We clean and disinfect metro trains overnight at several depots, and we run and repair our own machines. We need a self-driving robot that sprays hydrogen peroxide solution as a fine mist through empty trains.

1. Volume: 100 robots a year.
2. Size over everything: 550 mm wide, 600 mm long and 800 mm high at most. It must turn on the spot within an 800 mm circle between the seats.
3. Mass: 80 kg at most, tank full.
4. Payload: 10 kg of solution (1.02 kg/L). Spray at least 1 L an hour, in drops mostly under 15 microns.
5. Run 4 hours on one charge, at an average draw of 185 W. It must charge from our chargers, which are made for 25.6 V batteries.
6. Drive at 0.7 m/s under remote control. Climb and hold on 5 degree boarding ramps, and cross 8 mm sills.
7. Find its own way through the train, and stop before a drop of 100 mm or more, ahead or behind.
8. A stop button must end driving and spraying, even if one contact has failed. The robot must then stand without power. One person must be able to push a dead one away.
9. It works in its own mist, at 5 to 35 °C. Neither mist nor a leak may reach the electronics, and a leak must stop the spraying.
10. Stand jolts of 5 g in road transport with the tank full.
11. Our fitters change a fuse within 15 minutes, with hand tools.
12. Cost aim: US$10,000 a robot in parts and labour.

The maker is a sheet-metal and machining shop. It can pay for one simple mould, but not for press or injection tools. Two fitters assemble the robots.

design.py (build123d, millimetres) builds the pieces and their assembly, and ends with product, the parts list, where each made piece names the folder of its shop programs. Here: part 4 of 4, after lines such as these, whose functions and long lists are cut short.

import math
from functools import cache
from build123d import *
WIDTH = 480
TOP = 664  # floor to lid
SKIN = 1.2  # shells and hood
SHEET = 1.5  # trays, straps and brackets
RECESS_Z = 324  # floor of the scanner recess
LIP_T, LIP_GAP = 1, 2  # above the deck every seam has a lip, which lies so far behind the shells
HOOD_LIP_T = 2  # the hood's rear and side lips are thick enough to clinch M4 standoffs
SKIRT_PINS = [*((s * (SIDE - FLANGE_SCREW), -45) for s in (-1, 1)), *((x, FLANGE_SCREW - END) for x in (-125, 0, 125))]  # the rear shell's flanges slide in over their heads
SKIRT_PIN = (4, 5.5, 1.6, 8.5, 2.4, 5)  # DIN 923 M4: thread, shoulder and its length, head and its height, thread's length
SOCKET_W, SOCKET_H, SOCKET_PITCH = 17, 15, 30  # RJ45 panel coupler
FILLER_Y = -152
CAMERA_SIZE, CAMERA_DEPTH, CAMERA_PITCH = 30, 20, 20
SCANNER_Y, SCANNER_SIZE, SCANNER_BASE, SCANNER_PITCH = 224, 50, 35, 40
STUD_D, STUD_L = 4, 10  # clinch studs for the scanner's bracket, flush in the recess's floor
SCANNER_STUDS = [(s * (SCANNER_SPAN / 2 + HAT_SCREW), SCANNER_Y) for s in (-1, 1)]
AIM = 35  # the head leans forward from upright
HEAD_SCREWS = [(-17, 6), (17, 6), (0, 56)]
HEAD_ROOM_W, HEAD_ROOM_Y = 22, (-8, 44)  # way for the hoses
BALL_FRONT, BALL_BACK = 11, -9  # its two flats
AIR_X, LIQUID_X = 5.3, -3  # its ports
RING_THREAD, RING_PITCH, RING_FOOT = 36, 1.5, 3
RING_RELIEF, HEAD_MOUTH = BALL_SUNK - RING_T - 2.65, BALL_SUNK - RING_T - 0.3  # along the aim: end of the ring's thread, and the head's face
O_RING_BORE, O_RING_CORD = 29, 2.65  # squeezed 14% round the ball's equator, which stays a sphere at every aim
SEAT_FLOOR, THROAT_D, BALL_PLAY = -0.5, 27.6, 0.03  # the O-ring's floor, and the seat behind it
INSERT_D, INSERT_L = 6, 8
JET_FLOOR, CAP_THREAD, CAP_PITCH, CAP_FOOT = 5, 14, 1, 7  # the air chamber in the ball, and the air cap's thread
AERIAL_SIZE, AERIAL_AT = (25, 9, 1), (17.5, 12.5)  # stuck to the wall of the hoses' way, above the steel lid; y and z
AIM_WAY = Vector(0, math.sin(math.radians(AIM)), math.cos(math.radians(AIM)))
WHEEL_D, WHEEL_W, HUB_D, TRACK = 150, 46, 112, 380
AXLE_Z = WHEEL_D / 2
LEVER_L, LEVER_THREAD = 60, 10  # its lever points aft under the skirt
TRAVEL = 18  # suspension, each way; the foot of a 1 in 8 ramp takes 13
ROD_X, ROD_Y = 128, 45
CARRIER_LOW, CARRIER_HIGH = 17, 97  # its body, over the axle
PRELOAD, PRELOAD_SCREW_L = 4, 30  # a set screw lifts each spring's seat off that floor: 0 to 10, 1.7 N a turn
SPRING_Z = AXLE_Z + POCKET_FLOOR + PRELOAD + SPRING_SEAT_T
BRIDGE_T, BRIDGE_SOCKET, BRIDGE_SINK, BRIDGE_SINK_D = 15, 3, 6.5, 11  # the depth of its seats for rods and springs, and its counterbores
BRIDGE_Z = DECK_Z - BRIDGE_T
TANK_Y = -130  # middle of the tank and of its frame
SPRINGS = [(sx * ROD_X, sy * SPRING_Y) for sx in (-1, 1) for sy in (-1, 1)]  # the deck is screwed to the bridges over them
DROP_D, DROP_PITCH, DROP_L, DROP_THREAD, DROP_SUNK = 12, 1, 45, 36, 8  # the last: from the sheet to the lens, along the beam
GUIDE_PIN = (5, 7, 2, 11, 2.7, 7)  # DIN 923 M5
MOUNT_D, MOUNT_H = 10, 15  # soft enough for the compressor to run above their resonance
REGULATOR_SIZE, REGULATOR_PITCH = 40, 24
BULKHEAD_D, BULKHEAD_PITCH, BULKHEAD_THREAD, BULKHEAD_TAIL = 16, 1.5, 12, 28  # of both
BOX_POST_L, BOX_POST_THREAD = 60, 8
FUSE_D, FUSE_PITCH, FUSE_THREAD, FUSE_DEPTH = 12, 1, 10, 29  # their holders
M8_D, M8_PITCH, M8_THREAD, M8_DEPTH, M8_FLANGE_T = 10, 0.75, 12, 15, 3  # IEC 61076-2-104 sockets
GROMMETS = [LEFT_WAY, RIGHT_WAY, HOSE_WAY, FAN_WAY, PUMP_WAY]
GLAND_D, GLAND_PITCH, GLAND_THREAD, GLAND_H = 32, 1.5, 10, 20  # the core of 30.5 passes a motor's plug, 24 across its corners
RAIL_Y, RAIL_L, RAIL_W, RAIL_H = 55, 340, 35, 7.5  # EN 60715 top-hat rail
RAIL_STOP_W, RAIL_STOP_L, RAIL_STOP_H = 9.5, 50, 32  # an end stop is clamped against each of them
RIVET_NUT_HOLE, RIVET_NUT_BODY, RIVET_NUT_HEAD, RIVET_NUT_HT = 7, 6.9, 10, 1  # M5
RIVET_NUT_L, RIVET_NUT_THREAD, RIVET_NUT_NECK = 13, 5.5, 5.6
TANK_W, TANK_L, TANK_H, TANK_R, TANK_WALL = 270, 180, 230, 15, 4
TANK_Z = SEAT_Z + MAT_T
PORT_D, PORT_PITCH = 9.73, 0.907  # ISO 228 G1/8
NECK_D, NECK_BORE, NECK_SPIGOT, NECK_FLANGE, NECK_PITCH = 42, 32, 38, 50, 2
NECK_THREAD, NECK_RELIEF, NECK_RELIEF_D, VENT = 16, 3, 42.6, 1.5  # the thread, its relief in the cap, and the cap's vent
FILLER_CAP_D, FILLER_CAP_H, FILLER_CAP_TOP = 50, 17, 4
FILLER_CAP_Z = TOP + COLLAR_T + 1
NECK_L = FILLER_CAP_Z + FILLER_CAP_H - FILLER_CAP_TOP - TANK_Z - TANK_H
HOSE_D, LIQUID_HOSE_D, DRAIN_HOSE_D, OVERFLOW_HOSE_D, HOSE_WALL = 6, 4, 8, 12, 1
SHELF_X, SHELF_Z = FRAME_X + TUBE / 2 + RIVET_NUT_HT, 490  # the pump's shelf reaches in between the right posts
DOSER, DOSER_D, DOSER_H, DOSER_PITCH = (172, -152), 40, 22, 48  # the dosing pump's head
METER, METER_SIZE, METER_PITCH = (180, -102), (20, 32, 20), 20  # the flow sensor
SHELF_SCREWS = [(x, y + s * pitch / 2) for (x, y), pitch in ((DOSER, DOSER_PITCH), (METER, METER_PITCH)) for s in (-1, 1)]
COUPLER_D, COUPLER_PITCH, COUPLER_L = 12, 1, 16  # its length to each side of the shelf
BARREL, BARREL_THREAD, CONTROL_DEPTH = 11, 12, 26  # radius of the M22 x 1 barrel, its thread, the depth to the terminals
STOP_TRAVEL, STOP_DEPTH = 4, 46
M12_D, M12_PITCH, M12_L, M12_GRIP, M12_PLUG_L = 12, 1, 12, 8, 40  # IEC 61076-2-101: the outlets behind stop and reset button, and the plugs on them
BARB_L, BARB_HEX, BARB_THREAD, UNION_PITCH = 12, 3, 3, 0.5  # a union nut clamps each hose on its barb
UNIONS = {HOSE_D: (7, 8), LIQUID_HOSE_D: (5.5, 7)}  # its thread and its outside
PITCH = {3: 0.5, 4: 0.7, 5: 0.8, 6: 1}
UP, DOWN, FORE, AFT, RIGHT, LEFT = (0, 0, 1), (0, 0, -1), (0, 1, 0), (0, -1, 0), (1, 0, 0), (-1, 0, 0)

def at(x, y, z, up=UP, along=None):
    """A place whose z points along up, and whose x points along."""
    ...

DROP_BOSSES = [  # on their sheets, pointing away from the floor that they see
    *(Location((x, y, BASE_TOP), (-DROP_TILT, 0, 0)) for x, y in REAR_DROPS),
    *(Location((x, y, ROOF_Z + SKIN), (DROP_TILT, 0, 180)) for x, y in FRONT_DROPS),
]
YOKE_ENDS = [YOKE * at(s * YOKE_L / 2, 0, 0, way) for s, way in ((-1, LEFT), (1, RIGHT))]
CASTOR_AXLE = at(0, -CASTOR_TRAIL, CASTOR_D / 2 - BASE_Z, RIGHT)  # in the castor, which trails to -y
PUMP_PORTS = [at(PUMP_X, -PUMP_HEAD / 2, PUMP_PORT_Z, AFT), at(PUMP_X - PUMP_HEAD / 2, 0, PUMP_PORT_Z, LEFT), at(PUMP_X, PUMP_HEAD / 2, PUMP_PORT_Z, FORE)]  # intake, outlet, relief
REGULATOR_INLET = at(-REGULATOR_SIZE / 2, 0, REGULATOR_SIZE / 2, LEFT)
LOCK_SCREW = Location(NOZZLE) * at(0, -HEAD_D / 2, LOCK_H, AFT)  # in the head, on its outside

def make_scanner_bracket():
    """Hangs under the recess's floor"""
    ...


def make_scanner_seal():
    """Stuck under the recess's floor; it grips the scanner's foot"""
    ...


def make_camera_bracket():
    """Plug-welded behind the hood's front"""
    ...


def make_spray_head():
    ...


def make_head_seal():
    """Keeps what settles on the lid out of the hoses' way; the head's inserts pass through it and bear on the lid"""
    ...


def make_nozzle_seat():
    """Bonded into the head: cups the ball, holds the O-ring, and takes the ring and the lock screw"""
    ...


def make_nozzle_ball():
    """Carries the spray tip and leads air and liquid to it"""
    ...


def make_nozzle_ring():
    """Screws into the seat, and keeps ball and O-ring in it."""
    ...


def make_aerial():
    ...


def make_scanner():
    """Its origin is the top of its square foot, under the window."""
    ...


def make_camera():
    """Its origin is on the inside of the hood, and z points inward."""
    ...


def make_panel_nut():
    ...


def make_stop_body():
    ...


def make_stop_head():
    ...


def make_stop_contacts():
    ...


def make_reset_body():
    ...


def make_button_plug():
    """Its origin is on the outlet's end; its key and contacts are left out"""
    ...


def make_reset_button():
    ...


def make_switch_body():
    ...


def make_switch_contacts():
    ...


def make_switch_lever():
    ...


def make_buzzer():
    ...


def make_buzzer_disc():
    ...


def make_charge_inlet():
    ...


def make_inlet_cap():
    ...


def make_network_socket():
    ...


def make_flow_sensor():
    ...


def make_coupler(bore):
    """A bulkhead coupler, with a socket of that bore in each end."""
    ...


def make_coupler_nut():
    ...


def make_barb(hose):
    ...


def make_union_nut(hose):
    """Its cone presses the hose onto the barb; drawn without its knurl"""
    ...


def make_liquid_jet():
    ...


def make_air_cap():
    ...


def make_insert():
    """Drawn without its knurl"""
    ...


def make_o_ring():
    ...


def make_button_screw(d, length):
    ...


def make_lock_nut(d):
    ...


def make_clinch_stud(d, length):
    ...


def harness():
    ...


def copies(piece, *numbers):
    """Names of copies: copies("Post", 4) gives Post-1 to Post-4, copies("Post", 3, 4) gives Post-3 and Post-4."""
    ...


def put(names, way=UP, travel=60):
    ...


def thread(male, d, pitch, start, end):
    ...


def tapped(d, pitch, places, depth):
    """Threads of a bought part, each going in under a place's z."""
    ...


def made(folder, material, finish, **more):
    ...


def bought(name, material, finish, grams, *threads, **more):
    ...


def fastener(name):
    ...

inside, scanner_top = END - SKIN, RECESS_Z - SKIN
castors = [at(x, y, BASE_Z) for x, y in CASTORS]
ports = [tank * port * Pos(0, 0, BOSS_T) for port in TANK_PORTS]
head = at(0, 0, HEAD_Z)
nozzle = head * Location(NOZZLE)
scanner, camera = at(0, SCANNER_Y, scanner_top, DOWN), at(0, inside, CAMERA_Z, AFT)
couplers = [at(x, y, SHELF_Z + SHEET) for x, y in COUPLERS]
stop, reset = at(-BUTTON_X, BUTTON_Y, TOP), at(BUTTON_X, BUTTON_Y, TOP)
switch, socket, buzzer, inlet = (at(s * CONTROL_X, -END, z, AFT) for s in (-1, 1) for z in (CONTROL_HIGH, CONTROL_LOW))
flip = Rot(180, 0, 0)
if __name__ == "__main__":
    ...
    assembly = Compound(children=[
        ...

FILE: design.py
        at(*METER, SHELF_Z + SHEET) * make_flow_sensor(),  # Flow sensor-1
        *[at(x, y, SHELF_Z, DOWN) for x, y in SHELF_SCREWS] * make_button_screw(3, 6),  # Pump screw
        couplers[0] * make_coupler(HOSE_D),  # Air coupler-1
        couplers[1] * make_coupler(5),  # Aerial coupler-1
        couplers[2] * make_coupler(8),  # Camera coupler-1
        *[p * Pos(0, 0, -SHEET) * flip for p in couplers] * make_coupler_nut(),  # Coupler nut

        head * make_spray_head(),  # Spray head-1
        at(0, 0, TOP) * make_head_seal(),  # Head seal-1
        *[at(x, y, TOP - SKIN, DOWN) for x, y in HEAD_SCREWS] * make_button_screw(4, 10),  # Head screw
        *[at(x, y, TOP, DOWN) for x, y in HEAD_SCREWS] * make_insert(),  # Head insert
        head * at(-HEAD_ROOM_W / 2, *AERIAL_AT, RIGHT) * make_aerial(),  # Aerial-1
        nozzle * make_nozzle_seat(),  # Nozzle seat-1
        nozzle * make_nozzle_ball(),  # Nozzle ball-1
        nozzle * make_nozzle_ring(),  # Nozzle ring-1
        nozzle * Pos(0, 0, SEAT_FLOOR + O_RING_CORD / 2) * make_o_ring(),  # Nozzle seal-1
        nozzle * make_liquid_jet(),  # Liquid jet-1
        nozzle * make_air_cap(),  # Air cap-1
        nozzle * at(LIQUID_X, 0, BALL_BACK, DOWN) * make_barb(LIQUID_HOSE_D),  # Liquid barb-1
        nozzle * at(AIR_X, 0, BALL_BACK, DOWN) * make_barb(HOSE_D),  # Air barb-1
        nozzle * at(LIQUID_X, 0, BALL_BACK, DOWN) * make_union_nut(LIQUID_HOSE_D),  # Liquid union nut-1
        nozzle * at(AIR_X, 0, BALL_BACK, DOWN) * make_union_nut(HOSE_D),  # Air union nut-1
        head * LOCK_SCREW * Pos(0, 0, -0.2) * make_button_screw(4, 8),  # Lock screw-1

        scanner * flip * make_scanner(),  # Scanner-1
        scanner * make_scanner_bracket(),  # Scanner bracket-1
        scanner * make_scanner_seal(),  # Scanner seal-1
        camera * make_camera(),  # Camera-1
        camera * make_camera_bracket(),  # Camera bracket-1
        *[p * Pos(s * pitch / 2, 0, depth + SHEET) for p, pitch, depth in ((scanner, SCANNER_PITCH, SCANNER_BASE), (camera, CAMERA_PITCH, CAMERA_DEPTH)) for s in (-1, 1)] * make_button_screw(3, 6),  # Sensor screw
        *[at(x, y, RECESS_Z, DOWN) for x, y in SCANNER_STUDS] * make_clinch_stud(STUD_D, STUD_L),  # Scanner stud
        *[at(x, y, scanner_top - SHEET, DOWN) for x, y in SCANNER_STUDS] * make_lock_nut(4),  # Stud nut

        stop * make_stop_body(),  # Stop button body-1
        stop * make_stop_head(),  # Stop button head-1
        stop * make_stop_contacts(),  # Stop button contacts-1
        reset * make_reset_body(),  # Reset button body-1
        reset * make_reset_button(),  # Reset button-1
        *[p * Pos(0, 0, -depth - M12_L) for p, depth in ((stop, STOP_DEPTH), (reset, CONTROL_DEPTH))] * make_button_plug(),  # Button plug
        switch * make_switch_body(),  # Main switch body-1
        switch * make_switch_lever(),  # Main switch lever-1
        switch * make_switch_contacts(),  # Main switch contacts-1
        buzzer * make_buzzer(),  # Buzzer-1
        buzzer * make_buzzer_disc(),  # Buzzer disc-1
        inlet * make_charge_inlet(),  # Charging inlet-1
        inlet * Rot(0, 0, 35) * make_inlet_cap(),  # Inlet cap-1
        *[p * Pos(0, 0, -SKIN) * flip for p in (stop * Pos(0, 0, -SHEET), reset, switch, buzzer, inlet)] * make_panel_nut(),  # Panel nut
        socket * make_network_socket(),  # Network socket-1
        *[socket * Pos(s * SOCKET_PITCH / 2, 0, 0) for s in (-1, 1)] * make_button_screw(3, 6),  # Socket screw
    ])

    white, grey, zinc, steel, bright, dark = "#f2f2ee paint", "grey paint", "zinc steel", "stainless steel", "aluminium", "black plastic"
    sheet_al, bar_al = "aluminium 5052-H32", "aluminium 6061-T6"
    castor = "twin-tread swivel castor 50, top plate 60 x 60, 60 kg"
    hub_motor = "brushless hub servo motor 24 V 150 W, 150 mm tyre, 4 N m, spring-applied brake 5 N m 10 W with monitored hand release, Hall sensors and 1024 line encoder, IP65"
    fan = "axial fan 80 x 80 x 25, 24 V 2.4 W, 64 m3/h, IP68"
    mount = f"rubber buffer mount {MOUNT_D} x {MOUNT_H} M4, two studs 10 mm"
    tip = "air atomising spray tip 316L, 0.5 mm jet and round air cap, pump fed, 1.2 L/h and 18 L/min at 2 bar"
    stop_button = "sealed mushroom stop switch for a 22.3 hole, red head 40, latching, two NC contacts, 24 V 3 A, M12 outlet"
    reset_button = "flush stainless reset switch for a 22.3 hole, momentary, 24 V 2 A, M12 outlet"
    main_switch = "rotary main switch for a 22.3 hole, cam contacts 48 V 32 A, green lever"
    sounder = "panel buzzer 22 mm, 24 V 0.5 W"
    charge_socket = "charging inlet 22 mm, 48 V 15 A, two poles and pilot, with rubber cap"
    port = thread(True, PORT_D, PORT_PITCH, (0, 0, 0), (0, 0, -6))
    barrel_thread = thread(True, 2 * BARREL, 1, (0, 0, 0), (0, 0, -BARREL_THREAD))
    bulkhead = thread(True, BULKHEAD_D, BULKHEAD_PITCH, (0, 0, 0), (0, 0, -BULKHEAD_THREAD))
    coupler_thread = thread(True, COUPLER_D, COUPLER_PITCH, (0, 0, 0), (0, 0, -10))
    outlets = [thread(True, M12_D, M12_PITCH, (0, 0, -depth - M12_L), (0, 0, -depth)) for depth in (STOP_DEPTH, CONTROL_DEPTH)]
    fuses = {"Spray fuse": 8, "Logic fuse": 2, "Converter fuse": 5}  # amperes
    hoses = (("Air", HOSE_D), ("Liquid", LIQUID_HOSE_D))
    corners = ("rear left", "rear right", "front left", "front right")
    drives = ((1, "left", -1), (2, "right", 1))
    modules = ["Board fuse-1", "Main fuse-1", *copies("Contactor", 2), "Safety relay-1", "Converter-1", "Router-1"]
    aim = tuple(AIM_WAY)
    port_ways, drop_ways = ([tuple(Plane(p).z_dir) for p in places] for places in (ports, DROP_BOSSES))

    def foot_threads(d, places, depth):
        return tapped(d, PITCH[d], [at(x, y, 0, DOWN) for x, y in places], depth)

    def in_nozzle(x, z):
        return list((nozzle * Pos(x, 0, z)).position)

    product = {
        "name": "Train disinfection robot",
        "yearly": 100,
        "pieces": {
            "Rear shell": made("rear_shell", "steel DC01", white),
            "Nose panel": made("nose_panel", "steel DC01", white),
            "Recess channel": made("recess_channel", "steel DC01", white),
            "Seam strip": made("seam_strip", "steel DC01", white),
            "Nose lip": made("nose_lip", "steel DC01", white),
            "Roof boss": made("drop_boss", "mild steel S235", white),
            "Base boss": made("drop_boss", "mild steel S235", "dark grey paint"),
            "Hood top": made("hood_top", "steel DC01", white),
            "Hood band": made("hood_band", "steel DC01", white),
            "Hood rear lip": made("hood_rear_lip", "steel DC01", white),
            "Hood left lip": made("hood_left_lip", "steel DC01", white),
            "Hood right lip": made("hood_right_lip", "steel DC01", white),
            "Hood front lip": made("hood_front_lip", "steel DC01", white),
            "Button plate": made("button_plate", "steel DC01", white),
            "Level window": made("level_window", "PC", "#14171a plastic"),  # smoked, so that the sight tube shows through it; drawn opaque
            "Scanner bracket": made("scanner_bracket", sheet_al, "black paint"),
            "Scanner seal": made("scanner_seal", "foam", "black foam"),
            "Camera bracket": made("camera_bracket", "steel DC01", white),
            "Spray head": made("spray_head", "resin", "#f4f4f0 plastic"),
            "Head seal": made("head_seal", "foam", "white foam"),  # closed-cell silicone
            "Nozzle seat": made("nozzle_seat", "stainless steel 316", steel, threads=[thread(False, RING_THREAD, RING_PITCH, (0, 0, HEAD_MOUTH), (0, 0, RING_FOOT))]),
            "Nozzle ball": made("nozzle_ball", "stainless steel 316", steel),
            "Nozzle ring": made("nozzle_ring", "PTFE", "#f4f4f0 plastic", threads=[thread(True, RING_THREAD, RING_PITCH, (0, 0, RING_FOOT), (0, 0, RING_RELIEF))]),
            "Base plate": made("base_plate", "mild steel S235", "dark grey paint"),
            "Pillar": made("pillar", bar_al, bright),
            "Guide rod": made("guide_rod", "hardened shaft steel", "ground steel"),
            "Rod bridge": made("rod_bridge", bar_al, "black anodised aluminium"),
            "Bush spacer": made("bush_spacer", "acetal (POM)", "white plastic"),
            "Wheel carrier": made("wheel_carrier", bar_al, "black anodised aluminium"),
            "Shaft cap": made("shaft_cap", "mild steel S235", zinc),
            "Wheel spring": made("wheel_spring", "stainless steel 304", steel),
            "Spring seat": made("spring_seat", "mild steel S235", zinc),
            "Buffer ring": made("buffer_ring", "rubber EPDM", "black rubber"),
            "Battery tray": made("battery_tray", sheet_al, bright),
            "Battery mat": made("battery_mat", "rubber EPDM", "black rubber"),
            "Battery strap": made("battery_strap", sheet_al, bright),
            "Strap pad": made("strap_pad", "foam", "dark grey foam"),
            "Cooling pipe": made("cooling_pipe", "stainless steel 316", steel),

            "Deck": made("deck", sheet_al, bright),
            "Electronics box": made("electronics_box", sheet_al, bright),
            "Box lid": made("box_lid", sheet_al, bright),
            "Box seal": made("box_seal", "foam", "dark grey foam"),
            "Power board": made("power_board", "FR4", "green"),
            "Control board": made("control_board", "FR4", "green"),
            "Frame foot": made("frame_foot", "mild steel S235", grey),
            "Post": made("post", "mild steel S235", grey),
            "Cross rail": made("cross_rail", "mild steel S235", grey),
            "Tank horn": made("tank_horn", "mild steel S235", grey),
            "Leak chute": made("leak_chute", "steel DC01", grey),
            "Tray runner": made("tray_runner", "mild steel S235", grey),
            "Top rail": made("top_rail", "mild steel S235", grey),
            "Top bar": made("top_bar", "aluminium 6063-T6", bright),
            "Lid pad": made("lid_pad", "foam", "dark grey foam"),
            "Drip tray": made("drip_tray", sheet_al, bright),
            "Tank mat": made("tank_mat", "rubber EPDM", "black rubber"),
            "Tank": made("tank", "HDPE", "#e9e6d8 plastic"),
            "Tank boss": made("tank_boss", "HDPE", "#e9e6d8 plastic"),
            "Filler neck": made("filler_neck", "HDPE", "#e9e6d8 plastic", threads=[thread(True, NECK_D, NECK_PITCH, (0, 0, NECK_L), (0, 0, NECK_L - NECK_THREAD))]),
            "Filler collar": made("filler_collar", "silicone", "#f4f4f0 plastic"),
            "Filler cap": made("filler_cap", "HDPE", "#f4f4f0 plastic", threads=[thread(False, NECK_D, NECK_PITCH, (0, 0, 0), (0, 0, FILLER_CAP_H - FILLER_CAP_TOP - NECK_RELIEF))]),
            "Tank strap": made("tank_strap", "stainless steel 304", steel),
            "Sight tube": made("sight_tube", "PTFE", "clear", flexible=True),  # FEP
            "Dip tube": made("dip_tube", "PTFE", "white plastic", flexible=True),
            "Pump shelf": made("pump_shelf", sheet_al, bright),

            "Castor plate": bought(castor, "zinc steel", zinc, 85),
            "Castor fork": bought(castor, "zinc steel", "blackened steel", 80),
            "Castor axle": bought(castor, "zinc steel", zinc, 15),
            "Castor hub": bought(castor, bar_al, bright, 60),
            "Castor tyre": bought(castor, "polyurethane", "black rubber", 25),
            "Hub motor stator": bought(hub_motor, "steel and copper", "copper", 1050),
            "Hub motor brake": bought(hub_motor, "steel and copper", "black paint", 680, *tapped(6, PITCH[6], YOKE_ENDS, LEVER_THREAD + 2)),
            "Brake lever": bought("screw-in lever for the brake's hand release, M6, 60 long", "zinc steel", zinc, 32, thread(True, 6, PITCH[6], (0, 0, 0), (0, 0, -LEVER_THREAD))),
            "Hub motor bearing": bought(hub_motor, "bearing steel", "ground steel", 39),
            "Hub motor rotor": bought(hub_motor, "aluminium and magnets", bright, 950),
            "Tyre": bought(hub_motor, "rubber", "black rubber", 390),
            "Bush": bought("linear ball bush 12 x 21 x 30, standard, 410 N", "bearing steel", "ground steel", 32),
            "Circlip": bought("bore circlip DIN 472 21 x 1, groove 22 x 1.1", "spring steel", "blackened spring steel", 1),
            "Drop sensor": bought("time-of-flight laser distance sensor M12 x 1, class 1, to 1 m, taught switch point, 10 ms, 24 V, NPN, IP67, with M8 plug", "stainless steel 316", steel, 20,
                                  thread(True, DROP_D, DROP_PITCH, (0, 0, 0), (0, 0, DROP_THREAD))),
            "Battery": bought("LiFePO4 battery 25.6 V 35 Ah, 70 A, IP65, with protection board, thermistor and fused charging port", "cells in ABS", "#1f6fc4 plastic", 7500),
            **{name: bought(f"slotted pan head shoulder screw DIN 923 M{d} x {length}", "stainless steel 304", steel, grams, thread(True, d, PITCH[d], (0, 0, 0), (0, 0, -screwed)))
               for name, (d, _, length, _, _, screwed), grams in (("Guide pin", GUIDE_PIN, 3.5), ("Skirt pin", SKIRT_PIN, 1.8))},
            "Motor driver": bought("two-channel servo driver 24 V, 2 x 15 A, 30 A peak, RS485, with inrush limiter, set ramps and speed limits, and brake terminals", "aluminium", "black anodised aluminium", 450),
            "Fan frame": bought(fan, "pbt, glass-filled", dark, 44),
            "Fan rotor": bought(fan, "pbt, glass-filled", "dark grey plastic", 30),
            "Fan filter": bought("fan guard 80 with filter mat", "ABS", dark, 20),
            "Aerial": bought("self-adhesive flex aerial, Wi-Fi 2.4 and 5 GHz, 25 x 9, with lead", "polyimide", dark, 0.5),
            "Drain coupling": bought("self-closing non-spill quick coupling, polypropylene and FKM, bulkhead M16, 8 mm hose", "PP", "grey plastic", 8, bulkhead),
            "Overflow fitting": bought("bulkhead hose tail M16 for a bore of 10, polypropylene, with FKM washer", "PP", "grey plastic", 3, bulkhead),
            "Bulkhead nut": bought("lock nut M16 x 1.5, nylon", "pa6", "grey plastic", 1, thread(False, BULKHEAD_D, BULKHEAD_PITCH, (0, 0, 0), (0, 0, 5))),
            "Deck seal": bought("self-adhesive closed-cell EPDM foam tape 5 x 3, 1.95 m", "foam", "dark grey foam", 4),
            "Hood seal": bought("soft closed-cell EPDM foam tape 10 x 3, 2.45 m", "foam", "dark grey foam", 9),
            "Nose seal": bought("soft closed-cell EPDM foam tape 10 x 3, 0.18 m", "foam", "dark grey foam", 0.7),
            "Grommet": bought("rubber membrane grommet for a 36 mm hole, 36 x 30, 5 mm panel", "rubber EPDM", "black rubber", 4),
            "Box grommet": bought("rubber grommet, blind, for a 20 mm hole, 20 x 15, 1.5 mm panel", "rubber", "black rubber", 2.09, flexible=True),
            "Motor gland": bought("split cable gland M32 x 1.5 for a 7 mm lead, IP65", "pa6", dark, 28, thread(True, GLAND_D, GLAND_PITCH, (0, 0, 0), (0, 0, -GLAND_THREAD))),
            "DIN rail": bought(f"top-hat rail EN 60715, 35 x 7.5 x {RAIL_L}", "zinc steel", zinc, 118),
            "Rail stop": bought(f"screw end clamp for top-hat rail EN 60715, {RAIL_STOP_W} wide", "pa6", "grey plastic", 15),
            "Main fuse": bought("DIN rail fuse holder with fuse 14 x 51, 50 A DC", "pa6", "light grey plastic", 120),
            "Board fuse": bought("two-pole DIN rail fuse holder with fuse 10 x 38, 12 A DC, and solid link", "pa6", "light grey plastic", 120),
            **{name: bought(f"sealed panel fuse holder M12 x 1, IP67, with hand cap and slow fuse 5 x 20, {amps} A", "pa6", dark, 6, thread(True, FUSE_D, FUSE_PITCH, (0, 0, 0), (0, 0, -FUSE_THREAD)))
               for name, amps in fuses.items()},
            **{f"{name} socket": bought(f"keyed M8 panel socket, {pins} pins, 3 A, IP67, front mount M10 x 0.75, with leads", "brass", "nickel", 6, thread(True, M8_D, M8_PITCH, (0, 0, 0), (0, 0, -M8_THREAD)))
               for name, pins in (("Pump", 4), ("Sensor", 3))},
            "Socket nut": bought("thin panel nut M10x0.75, hexagon 12, 2.5 thick, brass", "brass", "nickel", 1, thread(False, M8_D, M8_PITCH, (0, 0, 0), (0, 0, 2.5))),
            "Button plug": bought("keyed M12 cable plug, 4 sockets, straight, moulded on its lead, IP67", "polyurethane", dark, 12, thread(False, M12_D, M12_PITCH, (0, 0, M12_GRIP), (0, 0, 0))),
            "Contactor": bought("two-pole DIN rail contactor 63 A at 24 V DC, with mirror contact, coil 24 V 3 W", "pa6", "light grey plastic", 280),
            "Safety relay": bought("two-channel safety relay 24 V 2 W, four NO contacts 3 A, with feedback loop and monitored reset", "pa6", "yellow plastic", 150),
            "Converter": bought("DIN rail DC converter 24 V to 12 V, 60 W", "pa6", "grey plastic", 220),
            "Computer": bought("fanless industrial computer 12 V 25 W, with inertial sensor", "aluminium", "black anodised aluminium", 800),
            "Router": bought("DIN rail Wi-Fi router 12 V 4 W", "pa6", "dark blue plastic", 200),
            "Scanner": bought("2D laser scanner 12 V 3.6 W, 270 degrees, 10 m, Ethernet", "PC", dark, 130, *tapped(3, PITCH[3], [at(s * SCANNER_PITCH / 2, 0, -SCANNER_BASE, DOWN) for s in (-1, 1)], 6)),
            "Camera": bought("USB camera 5 V 1 W", "aluminium", dark, 30, *tapped(3, PITCH[3], [at(s * CAMERA_PITCH / 2, 0, CAMERA_DEPTH) for s in (-1, 1)], 6)),
            "Stop button body": bought(stop_button, "pa6", dark, 14, barrel_thread),
            "Stop button head": bought(stop_button, "pa6", "#d6202c plastic", 14),
            "Stop button contacts": bought(stop_button, "pa6", "grey plastic", 34, outlets[0]),
            "Reset button body": bought(reset_button, "stainless steel 304", steel, 36, barrel_thread, outlets[1]),
            "Reset button": bought(reset_button, "pa6", dark, 2),
            "Main switch body": bought(main_switch, "pa6", dark, 30, barrel_thread),
            "Main switch lever": bought(main_switch, "pa6", "#1c7a5a plastic", 4),
            "Main switch contacts": bought(main_switch, "pa6", "grey plastic", 90),
            "Buzzer": bought(sounder, "ABS", dark, 15, barrel_thread),
            "Buzzer disc": bought(sounder, "nickel alloy", "nickel", 0.3),
            "Charging inlet": bought(charge_socket, "pa6", dark, 25, barrel_thread),
            "Inlet cap": bought(charge_socket, "rubber", "black rubber", 9),
            "Panel nut": bought("panel ring nut M22 x 1", "pa6", "grey plastic", 2, thread(False, 2 * BARREL, 1, (0, 0, 0), (0, 0, 5))),
            "Network socket": bought("RJ45 panel socket, two M3 at 30", "PVC", dark, 15, *tapped(3, PITCH[3], [at(s * SOCKET_PITCH / 2, 0, -SKIN) for s in (-1, 1)], 7)),
            "Elbow": bought("push-in elbow G1/8, 6 mm tube, swivelling, PVDF with FKM seal", "PVDF", "white plastic", 7, port),
            "Sump elbow": bought("push-in elbow G1/8, 8 mm tube, swivelling, PVDF with FKM seal", "PVDF", "white plastic", 7, port),
            "Dip gland": bought("compression fitting G1/8, 4 mm tube, bored through, PVDF", "PVDF", "white plastic", 3, port),
            "Dip elbow": bought("push-in union elbow, 4 mm tube in both legs, PVDF with FKM seals", "PVDF", "white plastic", 3),
            "Leak sensor": bought("self-adhesive optical leak sensor 5 V, PVC, IP67", "PVC", "light grey plastic", 6),
            "Level switch": bought("optical level switch G1/8, PVDF with FKM seal, 5 V", "PVDF", "light grey plastic", 10, thread(True, PORT_D, PORT_PITCH, (0, 0, 0), (0, 0, -9))),
            "Strainer": bought("suction strainer, sintered PE, for 4 mm tube", "HDPE", "white plastic", 1),
            "Compressor": bought("oil-free piston compressor 24 V 100 W, 2900 rpm, 20 L/min at 2 bar, enclosed fan-cooled motor, IP54", "aluminium", "silver paint", 2400, *tapped(PORT_D, PORT_PITCH, PUMP_PORTS, 9)),
            "Intake filter": bought("air intake filter and silencer G1/8", "PP", dark, 20, port),
            "Relief valve": bought("air relief valve G1/8, 3 bar", "brass", "brass", 25, port),
            "Mount plate": bought(mount, "zinc steel", zinc, 1.8, thread(True, 4, PITCH[4], (0, 0, 0), (0, 0, -10))),
            "Mount rubber": bought(mount, "rubber, 55 shore a", "black rubber", 1.1, flexible=True),
            "Pipe fitting": bought("compression fitting G1/8, 6 mm pipe, 316, with bonded seal", "stainless steel 316", steel, 18, port),
            "Regulator": bought("air regulator 0.5 to 4 bar, with gauge and pressure sensor 5 V, IP65, G1/8 in, 6 mm push-in out", "aluminium", "light grey paint", 190,
                                *foot_threads(4, [(s * REGULATOR_PITCH / 2, 0) for s in (-1, 1)], 8), *tapped(PORT_D, PORT_PITCH, [REGULATOR_INLET], 9)),
            "Dosing pump": bought("peristaltic dosing pump 24 V 5 W, 5 to 40 mL/min to 1 bar, 4 mm push-in", "PVDF and gear motor", "light grey plastic", 140, *foot_threads(3, [(0, s * DOSER_PITCH / 2) for s in (-1, 1)], 6)),
            "Flow sensor": bought("liquid flow sensor 5 V, 2 to 40 mL/min, PEEK and 316L, 4 mm push-in", "PEEK", dark, 18, *foot_threads(3, [(0, s * METER_PITCH / 2) for s in (-1, 1)], 6)),
            "Air coupler": bought("push-in bulkhead union M12 x 1, 6 mm tube", "brass", "nickel", 22, coupler_thread),
            "Aerial coupler": bought("coaxial bulkhead coupler M12 x 1, 50 ohm", "brass", "nickel", 22, coupler_thread),
            "Camera coupler": bought("keyed M12 bulkhead coupler, 5 pins, for USB", "brass", "nickel", 20, coupler_thread),
            **{f"{name} nut": bought("thin panel nut M12x1, hexagon 14, 2 thick, brass", "brass", "nickel", 1, thread(False, COUPLER_D, COUPLER_PITCH, (0, 0, 0), (0, 0, 2))) for name in ("Coupler", "Fuse")},
            **{f"{name} barb": bought(f"screw-on hose nipple M5 for tube {d} x {d - 2 * HOSE_WALL}, 316L, with PTFE seal, 10 bar", "stainless steel 316", steel, 2, thread(True, 5, PITCH[5], (0, 0, 0), (0, 0, -4)),
                                      thread(True, UNIONS[d][0], UNION_PITCH, (0, 0, BARB_HEX + BARB_THREAD), (0, 0, BARB_HEX))) for name, d in hoses},
            **{f"{name} union nut": bought(f"knurled union nut of the nipple for tube {d} x {d - 2 * HOSE_WALL}, 316L", "stainless steel 316", steel, 1.2,
                                           thread(False, UNIONS[d][0], UNION_PITCH, (0, 0, BARB_HEX + 0.3), (0, 0, 8))) for name, d in hoses},
            "Liquid jet": bought(tip, "stainless steel 316", steel, 2, thread(True, 5, PITCH[5], (0, 0, 5), (0, 0, 1))),
            "Air cap": bought(tip, "stainless steel 316", steel, 5, thread(True, CAP_THREAD, CAP_PITCH, (0, 0, BALL_FRONT), (0, 0, CAP_FOOT + 0.5))),
            "Nozzle seal": {"bought": f"ORING {O_RING_BORE}x{O_RING_CORD}", "material": "rubber FKM", "finish": "black rubber"},  # fitted with PFPE grease
            "Box post": bought("male-female hexagon standoff M4 x 60 + 8, 7 across flats", "aluminium", bright, 7,
                               thread(True, 4, PITCH[4], (0, 0, 0), (0, 0, -BOX_POST_THREAD)), *tapped(4, PITCH[4], [at(0, 0, BOX_POST_L)], BOX_POST_THREAD)),
            "Scanner stud": {"bought": "STUD M4x10", "finish": white},  # their heads are coated with the shell
            "Head insert": bought("knurled brass threaded bush M4 x 8, for bonding", "brass", "brass", 0.9, *tapped(4, PITCH[4], [at(0, 0, 0)], INSERT_L)),
            "Battery stud": {"bought": "STUD M5x12"},
            "Hood nut": {"bought": f"STANDOFF M4x{HOOD_LIP_T + LIP_GAP}"},
            "Strip nut": {"bought": "CLINCH M4"},
            **{name: {"bought": "CLINCH M5"} for name in ("Brow nut", "Tray nut")},
            "Standoff": {"bought": "STANDOFF M3x8"},
            "Rivet nut": bought("blind rivet nut M5, flat head, knurled, sheet 0.5-3, steel", zinc, zinc, 2, *tapped(5, PITCH[5], [at(0, 0, RIVET_NUT_HT + RIVET_NUT_THREAD - RIVET_NUT_L)], RIVET_NUT_THREAD)),
            "Drop nut": fastener("ISO4035 M12x1"),
            **{name: fastener("ISO7040 M6") for name in ("Castor nut", "Toe nut")},
            "Battery nut": fastener("ISO7040 M5"),
            **{name: fastener("ISO10511 M4") for name in ("Mount nut", "Stud nut", "Fan nut")},
            # screws that have no lock nut go in with a medium thread locker, which also seals the lock screw and the drop sensors
            **{f"{name} screw": fastener("ISO7380 M3x6") for name in ("Board", "Sensor", "Socket", "Pump")},
            **{f"{name} screw": fastener("ISO7380 M4x6") for name in ("Hood", "Skirt")},
            "Strip screw": {**fastener("ISO7380 M4x6"), "finish": white},
            **{f"{name} screw": fastener("ISO7380 M4x8") for name in ("Driver", "Rail", "Case", "Lock")},
            "Box screw": bought("knurled thumb screw M4 x 8, with collar, head 16 x 9.5", "stainless steel 303", steel, 8.4, thread(True, 4, PITCH[4], (0, 0, 0), (0, 0, -8))),
            "Preload screw": fastener(f"ISO4026 M6x{PRELOAD_SCREW_L}"),
            **{f"{name} screw": fastener("ISO7380 M4x10") for name in ("Head", "Regulator")},
            "Fan screw": fastener("ISO4762 M4x45"),
            "Battery screw": fastener("ISO7380 M5x8"),
            **{f"{name} screw": fastener("ISO7380 M6x16") for name in ("Castor", "Pillar", "Deck")},
            **{f"{name} screw": fastener("ISO4762 M5x8") for name in ("Brow", "Tray")},
            **{f"{name} screw": fastener("ISO4762 M5x16") for name in ("Bar", "Shelf", "Tank")},
            **{f"{name} screw": fastener("ISO4762 M6x20") for name in ("Cap", "Foot", "Rod")},
            "Bridge screw": fastener("ISO4762 M6x25"),
        },
        "bodies": {
            "frame": ["Base plate-1"],
            **{f"{side} carrier": [f"Wheel carrier-{k}", f"Shaft cap-{k}", f"Hub motor stator-{k}", f"Hub motor brake-{k}", f"Brake lever-{k}", *copies("Cap screw", 4 * k - 3, 4 * k), *copies("Bush", 2 * k + 3, 2 * k + 4),
                                   *(name for piece in ("Hub motor bearing", "Bush", "Bush spacer", "Circlip", "Preload screw", "Spring seat") for name in copies(piece, 2 * k - 1, 2 * k))] for k, side, _ in drives},
            **{f"{side} wheel": [f"Hub motor rotor-{k}", f"Tyre-{k}"] for k, side, _ in drives},
            **{f"{corner} fork": [f"Castor fork-{k}", f"Castor axle-{k}"] for k, corner in enumerate(corners, 1)},
            **{f"{corner} castor": [f"Castor hub-{k}", f"Castor tyre-{k}"] for k, corner in enumerate(corners, 1)},
            "nozzle": ["Nozzle ball-1", "Liquid jet-1", "Air cap-1", "Air barb-1", "Liquid barb-1", "Air union nut-1", "Liquid union nut-1"],
            "stop button": ["Stop button head-1"],
            "main switch": ["Main switch lever-1"],
            "filler cap": ["Filler cap-1"],
        },
        "joins": [
            # shells: TIG at the edges, ground flush, round the bosses, and in stitches along the rear lip; strips, other lips, plate and bracket by spot and plug welds; nuts and studs are clinched
            ["Recess channel-1", "Nose panel-1", "weld"],
            *([name, "Nose panel-1", "weld"] for name in copies("Seam strip", 2) + copies("Nose lip", 2)),
            *([f"{boss}-{k}", sheet, "weld"] for boss, sheet in (("Base boss", "Base plate-1"), ("Roof boss", "Recess channel-1")) for k in (1, 2)),
            *([name, "Hood band-1", "weld"] for name in ("Hood top-1", "Hood left lip-1", "Hood right lip-1")),
            *([name, "Hood top-1", "weld"] for name in ("Hood rear lip-1", "Hood front lip-1", "Button plate-1", "Camera bracket-1")),
            *([name, "Recess channel-1", "press"] for name in copies("Scanner stud", 2)),
            *([name, lip, "press"] for name, lip in zip(copies("Hood nut", 8), ["Hood rear lip-1"] * 3 + ["Hood left lip-1"] * 2 + ["Hood rear lip-1"] + ["Hood right lip-1"] * 2)),
            *([f"Strip nut-{k}", f"Seam strip-{k}", "press"] for k in (1, 2)),
            *([name, "Hood front lip-1", "press"] for name in copies("Brow nut", 2)),
            ["Level window-1", "Rear shell-1", "glue"],
            ["Scanner seal-1", "Recess channel-1", "glue"],
            *(["Hood seal-1", f"Hood {side} lip-1", "glue"] for side in ("rear", "left", "right", "front")),
            *([f"Nose seal-{k}", f"Nose lip-{k}", "glue"] for k in (1, 2)),
            # frame: MIG fillets
            *([f"Post-{k}", f"{piece}-{(k + 1) // 2}", "weld"] for k in range(1, 5) for piece in ("Frame foot", "Top rail", "Tray runner")),
            *([f"Post-{k}", f"Cross rail-{2 - k % 2}", "weld"] for k in range(1, 5)),
            *([f"Tank horn-{k}", f"Cross rail-{(k + 1) // 2}", "weld"] for k in range(1, 5)),
            *(["Leak chute-1", name, "weld"] for name in copies("Tank horn", 3, 4)),
            *([name, tube, "crimp"] for name, tube in zip(copies("Rivet nut", 10), [*copies("Top rail", 2) * 2, *sorted(copies("Cross rail", 2) * 2), *copies("Post", 3, 4)])),
            *([f"Lid pad-{k}", f"Top bar-{k}", "glue"] for k in (1, 2)),
            # suspension
            *([f"Circlip-{k}", f"Wheel carrier-{(k + 1) // 2}", "snap"] for k in range(1, 5)),
            *([f"Buffer ring-{k}", f"Guide rod-{(k - 1) % 4 + 1}", "press"] for k in range(1, 9)),
            # battery and tank: self-adhesive mats, pads and leak sensor, clinched studs and nuts
            ["Battery mat-1", "Battery tray-1", "glue"],
            *([f"Tank mat-{k}", f"Cross rail-{k}", "glue"] for k in (1, 2)),
            ["Leak sensor-1", "Drip tray-1", "glue"],
            *([name, "Drip tray-1", "press"] for name in copies("Tray nut", 2)),
            *([name, strap, "glue"] for name, strap in zip(copies("Strap pad", 4), copies("Battery strap", 2) + copies("Tank strap", 2))),
            *([name, "Battery tray-1", "press"] for name in copies("Battery stud", 4)),
            # air: the fittings' ferrules bite into the pipe
            *(["Cooling pipe-1", name, "crimp"] for name in copies("Pipe fitting", 2)),
            # electrics
            *([name, "DIN rail-1", "snap"] for name in modules),
            *([name, "DIN rail-1", "clamp"] for name in copies("Rail stop", 2)),
            ["Deck seal-1", "Deck-1", "glue"],
            *([name, "Electronics box-1", "press"] for name in copies("Standoff", 8)),
            ["Box seal-1", "Box lid-1", "glue"],
            # tank: spin welds; the tubes are gripped by their fittings, and the collar is stretched on
            *([name, "Tank-1", "weld"] for name in ("Filler neck-1", *copies("Tank boss", 6))),
            *(["Sight tube-1", name, "press"] for name in copies("Elbow", 2)),
            *(["Dip tube-1", name, "press"] for name in ("Dip gland-1", "Dip elbow-1")),
            ["Strainer-1", "Dip tube-1", "press"],
            ["Filler collar-1", "Filler neck-1", "press"],
            # spray head: epoxy; the aerial sticks by itself
            *([name, "Spray head-1", "glue"] for name in ("Nozzle seat-1", "Aerial-1", *copies("Head insert", 3))),
        ],
        "joints": [
            *({"name": f"{side} suspension", "type": "slide", "on": "frame", "moves": f"{side} carrier", "at": [s * ROD_X, ROD_Y, AXLE_Z + CARRIER_HIGH], "axis": UP, "range": [-TRAVEL, TRAVEL]} for _, side, s in drives),
            *({"name": f"{side} wheel", "type": "hinge", "on": f"{side} carrier", "moves": f"{side} wheel", "at": [s * TRACK / 2, 0, AXLE_Z], "axis": LEFT} for _, side, s in drives),
            *({"name": f"{corner} swivel", "type": "hinge", "on": "frame", "moves": f"{corner} fork", "at": list(p.position), "axis": UP} for corner, p in zip(corners, castors)),
            *({"name": f"{corner} castor", "type": "hinge", "on": f"{corner} fork", "moves": f"{corner} castor", "at": list((p * CASTOR_AXLE).position), "axis": LEFT} for corner, p in zip(corners, castors)),
            {"name": "nozzle", "type": "ball", "on": "frame", "moves": "nozzle", "at": list(nozzle.position), "axis": RIGHT, "range": {"turn": [AIM - 45, AIM], "tilt": [-4, 4], "lean": [-4, 4]}, "holds_by": ["Lock screw-1", "Nozzle ball-1"]},
            {"name": "main switch", "type": "hinge", "on": "frame", "moves": "main switch", "at": list(switch.position), "axis": AFT, "range": [0, 90], "holds_by": ["Main switch lever-1", "Main switch body-1"]},
            {"name": "stop button", "type": "slide", "on": "frame", "moves": "stop button", "at": list(stop.position), "axis": DOWN, "range": [0, STOP_TRAVEL], "holds_by": ["Stop button head-1", "Stop button body-1"]},
            {"name": "filler cap", "type": "screw", "on": "frame", "moves": "filler cap", "at": [0, FILLER_Y, FILLER_CAP_Z], "axis": UP, "pitch": NECK_PITCH, "range": [0, 7 * 360], "comes_out": True},
        ],
        "stops": [
            {"joint": f"{side} suspension", "at": end, "between": [f"Wheel carrier-{k}", f"Buffer ring-{2 * k + level}"]} for k, side, _ in drives for end, level in ((-TRAVEL, 0), (TRAVEL, 4))
        ],
        "springs": [
            {"copy": f"Wheel spring-{k}", "from": ["left carrier" if x < 0 else "right carrier", [x, y, SPRING_Z]], "to": ["frame", [x, y, BRIDGE_Z + BRIDGE_SOCKET]]} for k, (x, y) in enumerate(SPRINGS, 1)
        ],
        # 4 N m on a 75 mm radius is 53 N a wheel; 612 degrees a second is 0.8 m/s, by remote control; it sprays on its own at 0.3 m/s.
        # The driver keeps every order, remote ones too, to 0.2 m/s backward and to 1 m/s2.
        # Full, it weighs 70 kg: a 5 degree slope takes 2.7 N m a wheel with rolling drag, and 4 while gaining 0.5 m/s2.
        # The preload screws set each tyre to 180 N on a scale, so at a friction of 0.6 the two grip with 216 N. The front castors bear 158 N and the rear 172 N (empty, 135 and 96).
        # Lifting the front pair over a 10 mm step takes 210 N; the rear pair takes 229 N, or 8.6 N m a wheel, while the tyres stand on the step and grip with 234 N.
        # The ball bushes roll under their side load, 260 N at most, and take 3 N off a tyre.
        # Each brake holds 5 N m without current, where the slope asks 2.2. Both give 133 N, which pitch the empty robot with 34 N m; its rear castors stay down to 39 N m (full, 39 and 70).
        # With 0.12 s for sensor, board and brake, it stops full from 0.8 m/s in 265, and the front beams lead the castors by 374 or more; backward it stops in 35, and the rear beams lead by 66 or more.
        # A dead robot is pushed with 20 N once both brake levers are latched; their contacts then bar the driver.
        "drives": [{"joint": f"{side} wheel", "by": [f"Hub motor stator-{k}", f"Hub motor rotor-{k}"], "rated": 4, "peak": 12, "speed": 612, "brake": True} for k, side, _ in drives],
        "tools": [{"on": "Tank-1", "at": [0, TANK_Y, TANK_Z + TANK_H / 2], "payload_kg": 10}],  # the solution in the tank
        "rolls": {"along": FORE, "wheels": [*([f"{side} wheel", f"Tyre-{k}"] for k, side, _ in drives), *([f"{corner} castor", f"Castor tyre-{k}"] for k, corner in enumerate(corners, 1))]},
        "carries": [{"on": ["Tank-1"], "newtons": 100}],
        # Rails, all from the 25.6 V battery (70 A):
        #   24 V drive, 50 A main fuse, both 63 A contactors in series, 10 mm2: motor driver, and from it both hub motors (6.3 A each, 19 A peak; 38 A together)
        #     with their Hall sensors, encoders and release contacts. The driver limits its own inrush; when its supply drops, the motors run free against their brakes.
        #   24 V board supply, 12 A fuse and main switch, 1.5 mm2, plugs of 12 A: 7.9 A to the power board, which feeds
        #     24 V spray, 8 A fuse, behind the contactors' second poles: the control board's switches for compressor (4.2 A), dosing pump (0.2 A) and both brakes (0.8 A)
        #     24 V logic, 2 A fuse: safety relay and contactor coils (0.35 A); control board with fan, buzzer and four drop sensors (0.3 A)
        #     12 V, 5 A, from the converter behind a 5 A fuse: computer (2.1 A) with the camera on USB, router (0.3 A), scanner (0.3 A)
        #     5 V, 1 A, on the control board: microcontroller, RS485 and RS232 drivers, level switches, and the sensors for air pressure, flow and leaks
        # Both contacts of the stop button go to the safety relay, which drops both contactors, as the main switch does: drives and spray go dead and the brakes close.
        # Their mirror contacts lie in its feedback loop, so the reset button closes nothing after a pole has welded.
        # A contact of the relay also opens the brakes' return, so that the coasting compressor can't hold them open.
        # The control board trims the dosing pump to 20 mL/min by the flow sensor. It stops travel and spray at a drop, a leak, low air pressure, low flow or an empty tank,
        # and while the inlet's pilot shows the charger. A drop is floor that lies 65 lower, or gives no echo; a 1 in 8 ramp shows as 59. The robot backs up only over floor that it has just scanned.
        # The leads to the shells hang in loops and end in keyed plugs: rear shell and nose are drawn 250 off to reach them.
        # The rear shell goes on last and comes off first, by ten level screws. It uncovers the three fuses, the box's sockets and thumb screws, and the ends of the hood's six lines:
        # the plugs under both buttons, the three couplers and the flow sensor's outlet. Each of the six has slack for the hood to be lifted 260, clear of both shells.
        # Leads and hoses are tied to posts and deck; the ties, and the plugs on all leads but the buttons', are left out
        "cables": harness(),
        "order": [
            put("Base plate-1"),
            put(copies("Base boss", 2)),
            *(put([f"Castor {part}-{k}" for part in ("plate", "fork", "axle", "hub", "tyre")], DOWN, 80) for k in range(1, 5)),
            put(copies("Castor screw", 12), DOWN),
            put(copies("Castor nut", 12)),
            put(copies("Skirt pin", len(SKIRT_PINS)), DOWN),
            put(copies("Pillar", 6)),
            put(copies("Pillar screw", 6), DOWN),
            put(["Fan frame-1", "Fan rotor-1"]),
            put(["Fan filter-1", "Drain coupling-1", "Overflow fitting-1"], DOWN),
            put(copies("Fan screw", 4), DOWN),
            put(copies("Fan nut", 4) + copies("Bulkhead nut", 2) + copies("Guide pin", 2)),
            put(copies("Drop sensor", 2), drop_ways[0]),
            put(copies("Drop nut", 2), drop_ways[0]),
            put(copies("Buffer ring", 4)),
            put(copies("Guide rod", 4)),
            put(copies("Rod screw", 4), DOWN),
            *(step for k, side, s in drives for step in (
                {"group": f"{side} drive", "steps": [
                    put(f"Wheel carrier-{k}"),
                    put(copies("Preload screw", 2 * k - 1, 2 * k), DOWN),
                    put(copies("Spring seat", 2 * k - 1, 2 * k), UP, 90),
                    *(put(copies(piece, 2 * k - 1 + n, 2 * k + n), UP, 90) for piece, n in (("Bush", 0), ("Bush spacer", 0), ("Bush", 4), ("Circlip", 0))),
                    put([f"Hub motor stator-{k}", f"Hub motor brake-{k}", *copies("Hub motor bearing", 2 * k - 1, 2 * k), f"Hub motor rotor-{k}", f"Tyre-{k}"], (s, 0, 0)),
                    put(f"Shaft cap-{k}", DOWN),
                    put(copies("Cap screw", 4 * k - 3, 4 * k), DOWN, 80),
                ]},
                put(f"@{side} drive", UP, 220),
                {"put": [f"Brake lever-{k}"], "path": [[0, -15, 0], [0, 0, -50]]},
            )),
            put(copies("Buffer ring", 5, 8) + copies("Wheel spring", 4), UP, 120),
            put(copies("Rod bridge", 2)),
            put(copies("Bridge screw", 4)),
            *(put([f"Mount plate-{k}", f"Mount rubber-{k}", f"Mount plate-{k + 4}"]) for k in range(1, 5)),
            put(copies("Mount nut", 4), DOWN),
            {"group": "compressor", "steps": [put("Compressor-1"), put("Pipe fitting-1", LEFT), put("Relief valve-1", FORE)]},
            put("@compressor", UP, 140),
            put(copies("Mount nut", 5, 8), UP, 140),
            put("Intake filter-1", AFT),
            {"group": "regulator", "steps": [put("Regulator-1"), put("Pipe fitting-2", LEFT)]},
            put("@regulator", UP, 150),
            put(copies("Regulator screw", 2), DOWN),
            {"put": ["Cooling pipe-1"], "path": [[-20, 0, 0], [0, 0, 130]]},
            {"group": "battery", "steps": [
                put("Battery tray-1"), put(copies("Battery stud", 4), DOWN), put("Battery mat-1"), put("Battery-1"),
                *(step for k in (1, 2) for step in (
                    {"group": f"battery strap {k}", "steps": [put(f"Battery strap-{k}"), put(f"Strap pad-{k}", DOWN, 160)]},
                    put(f"@battery strap {k}", UP, 160),
                )),
                put(copies("Battery nut", 4), UP, 160),
            ]},
            put("@battery", FORE, 240),
            put(copies("Battery screw", 2), UP, 160),
            {"group": "deck", "steps": [put("Deck-1"), put(copies("Grommet", len(GROMMETS))), {"put": ["Deck seal-1"], "in_place": "wound"}]},
            put("@deck"),
            put(copies("Deck screw", 6)),
            put(copies("Motor gland", 2)),  # once the motors' plugs are drawn up through their holes
            put(["DIN rail-1", "Computer-1", "Motor driver-1"], UP, 80),
            put(copies("Rail screw", 2) + copies("Case screw", 4) + copies("Driver screw", 4), UP, 80),
            put(modules, UP, 80),
            put("Rail stop-1", LEFT), put("Rail stop-2", RIGHT),
            {"group": "box", "steps": [
                put("Electronics box-1"),
                put(copies("Standoff", 8), DOWN),
                put(copies("Box grommet", 6), AFT), put(copies("Box grommet", 7, 12), FORE),
                put(["Power board-1", "Control board-1"]),
                put(copies("Board screw", 8)),
                put([f"{name}-1" for name in fuses], LEFT),
                {"put": copies("Fuse nut", 3), "path": [[30, 0, 0], [0, 0, 50]]},
                put(["Pump socket-1", *copies("Sensor socket", 4)], RIGHT),
                *({"put": [f"Socket nut-{k}"], "path": [[-20, 0, 0], [0, 0, 50]]} for k in range(1, 6)),
            ]},
            put("@box", UP, 80),
            put(copies("Box post", 4), UP, 80),
            {"group": "box lid", "steps": [put("Box lid-1"), put("Box seal-1", DOWN)]},
            put("@box lid"),
            put(copies("Box screw", 4)),
            {"group": "frame", "steps": [
                put("Post-1"), put("Frame foot-1", DOWN), put("Post-2"), put("Top rail-1"),
                put(copies("Cross rail", 2), RIGHT),
                put(copies("Post", 3, 4), RIGHT), put("Frame foot-2", DOWN), put("Top rail-2"),
                put("Tray runner-1", RIGHT), put("Tray runner-2", LEFT),
                put(copies("Tank horn", 2), AFT), put(copies("Tank horn", 3, 4), FORE),
                put("Leak chute-1", FORE),
                put(copies("Rivet nut", 4)), put(copies("Rivet nut", 5, 8), UP, 280), put(copies("Rivet nut", 9, 10), RIGHT),
            ]},
            put("@frame", UP, 100),
            *({"put": [f"Foot screw-{k + n}" for n in (0, 2, 4)], "path": [[0, 0, 30], [s * 60, 0, 0]]} for k, _, s in drives),
            *({"put": [f"Toe nut-{k}"], "path": [[0, 0, -20], [s * 60, 0, 0]]} for k, _, s in drives),
            {"group": "drip tray", "steps": [
                put("Drip tray-1"),
                {"put": copies("Tray nut", 2), "path": [[-20, 0, 0], [0, 0, 40]]},
                put(["Overflow fitting-2", "Leak sensor-1"]),
                put("Bulkhead nut-3", DOWN),
            ]},
            put("@drip tray", AFT, 280),
            put(copies("Tray screw", 2), RIGHT),
            put(copies("Tank mat", 2), UP, 280),
            {"group": "tank", "steps": [
                put("Tank-1"),
                put("Filler neck-1"),
                *(put(name, way) for name, way in zip(copies("Tank boss", 6), port_ways)),
                {"group": "sight glass", "steps": [put("Sight tube-1"), put("Elbow-1", DOWN), put("Elbow-2")]},
                put("@sight glass", AFT),
                put(copies("Level switch", 2), RIGHT),
                put("Sump elbow-1", DOWN),
                {"group": "dip tube", "steps": [put("Dip tube-1"), put("Strainer-1", DOWN), put("Dip gland-1"), put("Dip elbow-1")]},
                put("@dip tube", UP, 280),
            ]},
            put("@tank", UP, 300),
            *(step for k in (1, 2) for step in (
                {"group": f"tank strap {k}", "steps": [put(f"Tank strap-{k}"), put(f"Strap pad-{k + 2}", DOWN, 260)]},
                put(f"@tank strap {k}", UP, 320),
            )),
            put(copies("Tank screw", 4), UP, 320),
            {"group": "pump shelf", "steps": [
                put("Pump shelf-1"),
                put(["Dosing pump-1", "Flow sensor-1", "Air coupler-1", "Aerial coupler-1", "Camera coupler-1"], UP, 80),
                put(copies("Pump screw", 4) + copies("Coupler nut", 3), DOWN),
            ]},
            put("@pump shelf", RIGHT, 120),
            put(copies("Shelf screw", 2), RIGHT),
            put(copies("Top bar", 2)),
            put(copies("Bar screw", 4) + copies("Lid pad", 2)),
            {"group": "nose", "steps": [
                put("Nose panel-1"),
                {"group": "channel", "steps": [put("Recess channel-1"), {"put": copies("Scanner stud", 2), "path": [[0, 0, 20], [0, 60, 0]]}, put(copies("Roof boss", 2))]},
                put("@channel", AFT, 300),
                put("Seam strip-1", AFT), put("Seam strip-2", AFT),
                put(copies("Nose lip", 2), AFT),
                put("Strip nut-1", RIGHT), put("Strip nut-2", LEFT),
                {"put": copies("Nose seal", 2), "in_place": "wound"},
                put(copies("Drop sensor", 3, 4), drop_ways[2]),
                put(copies("Drop nut", 3, 4), drop_ways[2]),
                put("Scanner seal-1", DOWN, 280),
                {"group": "scanner", "steps": [put("Scanner bracket-1"), put("Scanner-1"), put(copies("Sensor screw", 2), DOWN)]},
                put("@scanner", DOWN),
                put(copies("Stud nut", 2), DOWN),
            ]},
            put("@nose", FORE, 320),
            put(copies("Skirt screw", 7), DOWN),
            {"group": "hood", "steps": [
                put("Hood band-1"),
                put(["Hood left lip-1", "Hood right lip-1"], DOWN),
                put("Hood top-1"),
                put(["Hood front lip-1", "Button plate-1"], DOWN),
                put("Hood rear lip-1", DOWN),
                put("Camera bracket-1", AFT),
                put(copies("Hood nut", 3), FORE), put(copies("Hood nut", 4, 6), RIGHT), put(copies("Hood nut", 7, 8), LEFT), put(copies("Brow nut", 2)),
                {"put": ["Hood seal-1"], "in_place": "wound"},
                {"put": ["Camera-1"], "path": [[0, 0, -40], [0, -80, 0], [0, 0, -220]]},
                put(copies("Sensor screw", 3, 4), AFT),
                put(["Stop button body-1", "Stop button head-1"]),
                put(["Reset button body-1", "Reset button-1"]),
                put(copies("Panel nut", 2), DOWN),
                put("Stop button contacts-1", DOWN),
                {"group": "head", "steps": [
                    put("Spray head-1"),
                    put([*copies("Head insert", 3), "Aerial-1"], DOWN),
                    put("Nozzle seat-1", aim),
                    {"group": "nozzle", "steps": [put("Nozzle ball-1"), put("Liquid jet-1", aim), put("Air cap-1", aim), put(["Air barb-1", "Liquid barb-1"], -AIM_WAY),
                                                  put(["Air union nut-1", "Liquid union nut-1"], -AIM_WAY)]},
                    put("@nozzle", aim),
                    put("Nozzle seal-1", aim),
                    put("Nozzle ring-1", aim),
                    put("Lock screw-1", Plane(LOCK_SCREW).z_dir),
                ]},
                put("Head seal-1"),
                put("@head"),
                put(copies("Head screw", 3), DOWN),
            ]},
            put("@hood", UP, 320),
            {"put": copies("Brow screw", 2), "path": [[0, 0, -20], [0, 60, 0]]},
            {"put": copies("Button plug", 2), "path": [[0, 0, -20], [0, -120, 0]]},  # with the hood's other four lines, through the open rear
            {"group": "rear", "steps": [
                put("Rear shell-1"),
                put(["Level window-1", "Network socket-1"], FORE),
                put(copies("Socket screw", 2), AFT),
                put(["Main switch body-1", "Main switch lever-1"], AFT),
                put(["Buzzer-1", "Buzzer disc-1"], AFT),
                put(["Charging inlet-1", "Inlet cap-1"], AFT),
                put(copies("Panel nut", 3, 5), FORE),
                put("Main switch contacts-1", FORE),
            ]},
            put("@rear", AFT, 260),
            put("Strip screw-1", LEFT), put("Strip screw-2", RIGHT),
            put(copies("Hood screw", 3), AFT), put(copies("Hood screw", 4, 6), LEFT), put(copies("Hood screw", 7, 8), RIGHT),
            put("Filler collar-1"),
            put("Filler cap-1"),
        ],
        "show": [
            {"move": {"nozzle.turn": AIM}, "seconds": 0.8},
            {"move": {"roll": 450, "nozzle.turn": 0}, "seconds": 2},
            {"move": {"left suspension": TRAVEL, "right suspension": TRAVEL}, "seconds": 0.3},
            {"move": {"left suspension": 0, "right suspension": 0}, "seconds": 0.3},
            {"move": {f"{corner} swivel": 180 for corner in corners}, "seconds": 0.8},
            {"move": {"roll": 0}, "seconds": 2},
            {"move": {"stop button": STOP_TRAVEL}, "seconds": 0.3},
        ],
        "spec": {
            "size": [WIDTH, None, None],
            "grams": 53000,
            "volts": 25.6,
            "watts": 185,
            "run_hours": 4,
            "flows": [  # through the nozzle; the hoses that feed it are among the cables
                {"of": "air", "bar": 2, "in": in_nozzle(AIR_X, BALL_BACK - BARB_L + 1), "out": in_nozzle(0.68, 12.6)},
                {"of": "hydrogen peroxide solution", "bar": 0.1, "in": in_nozzle(LIQUID_X, BALL_BACK - BARB_L + 1), "out": in_nozzle(0, 12.6)},
            ],
        },
    }
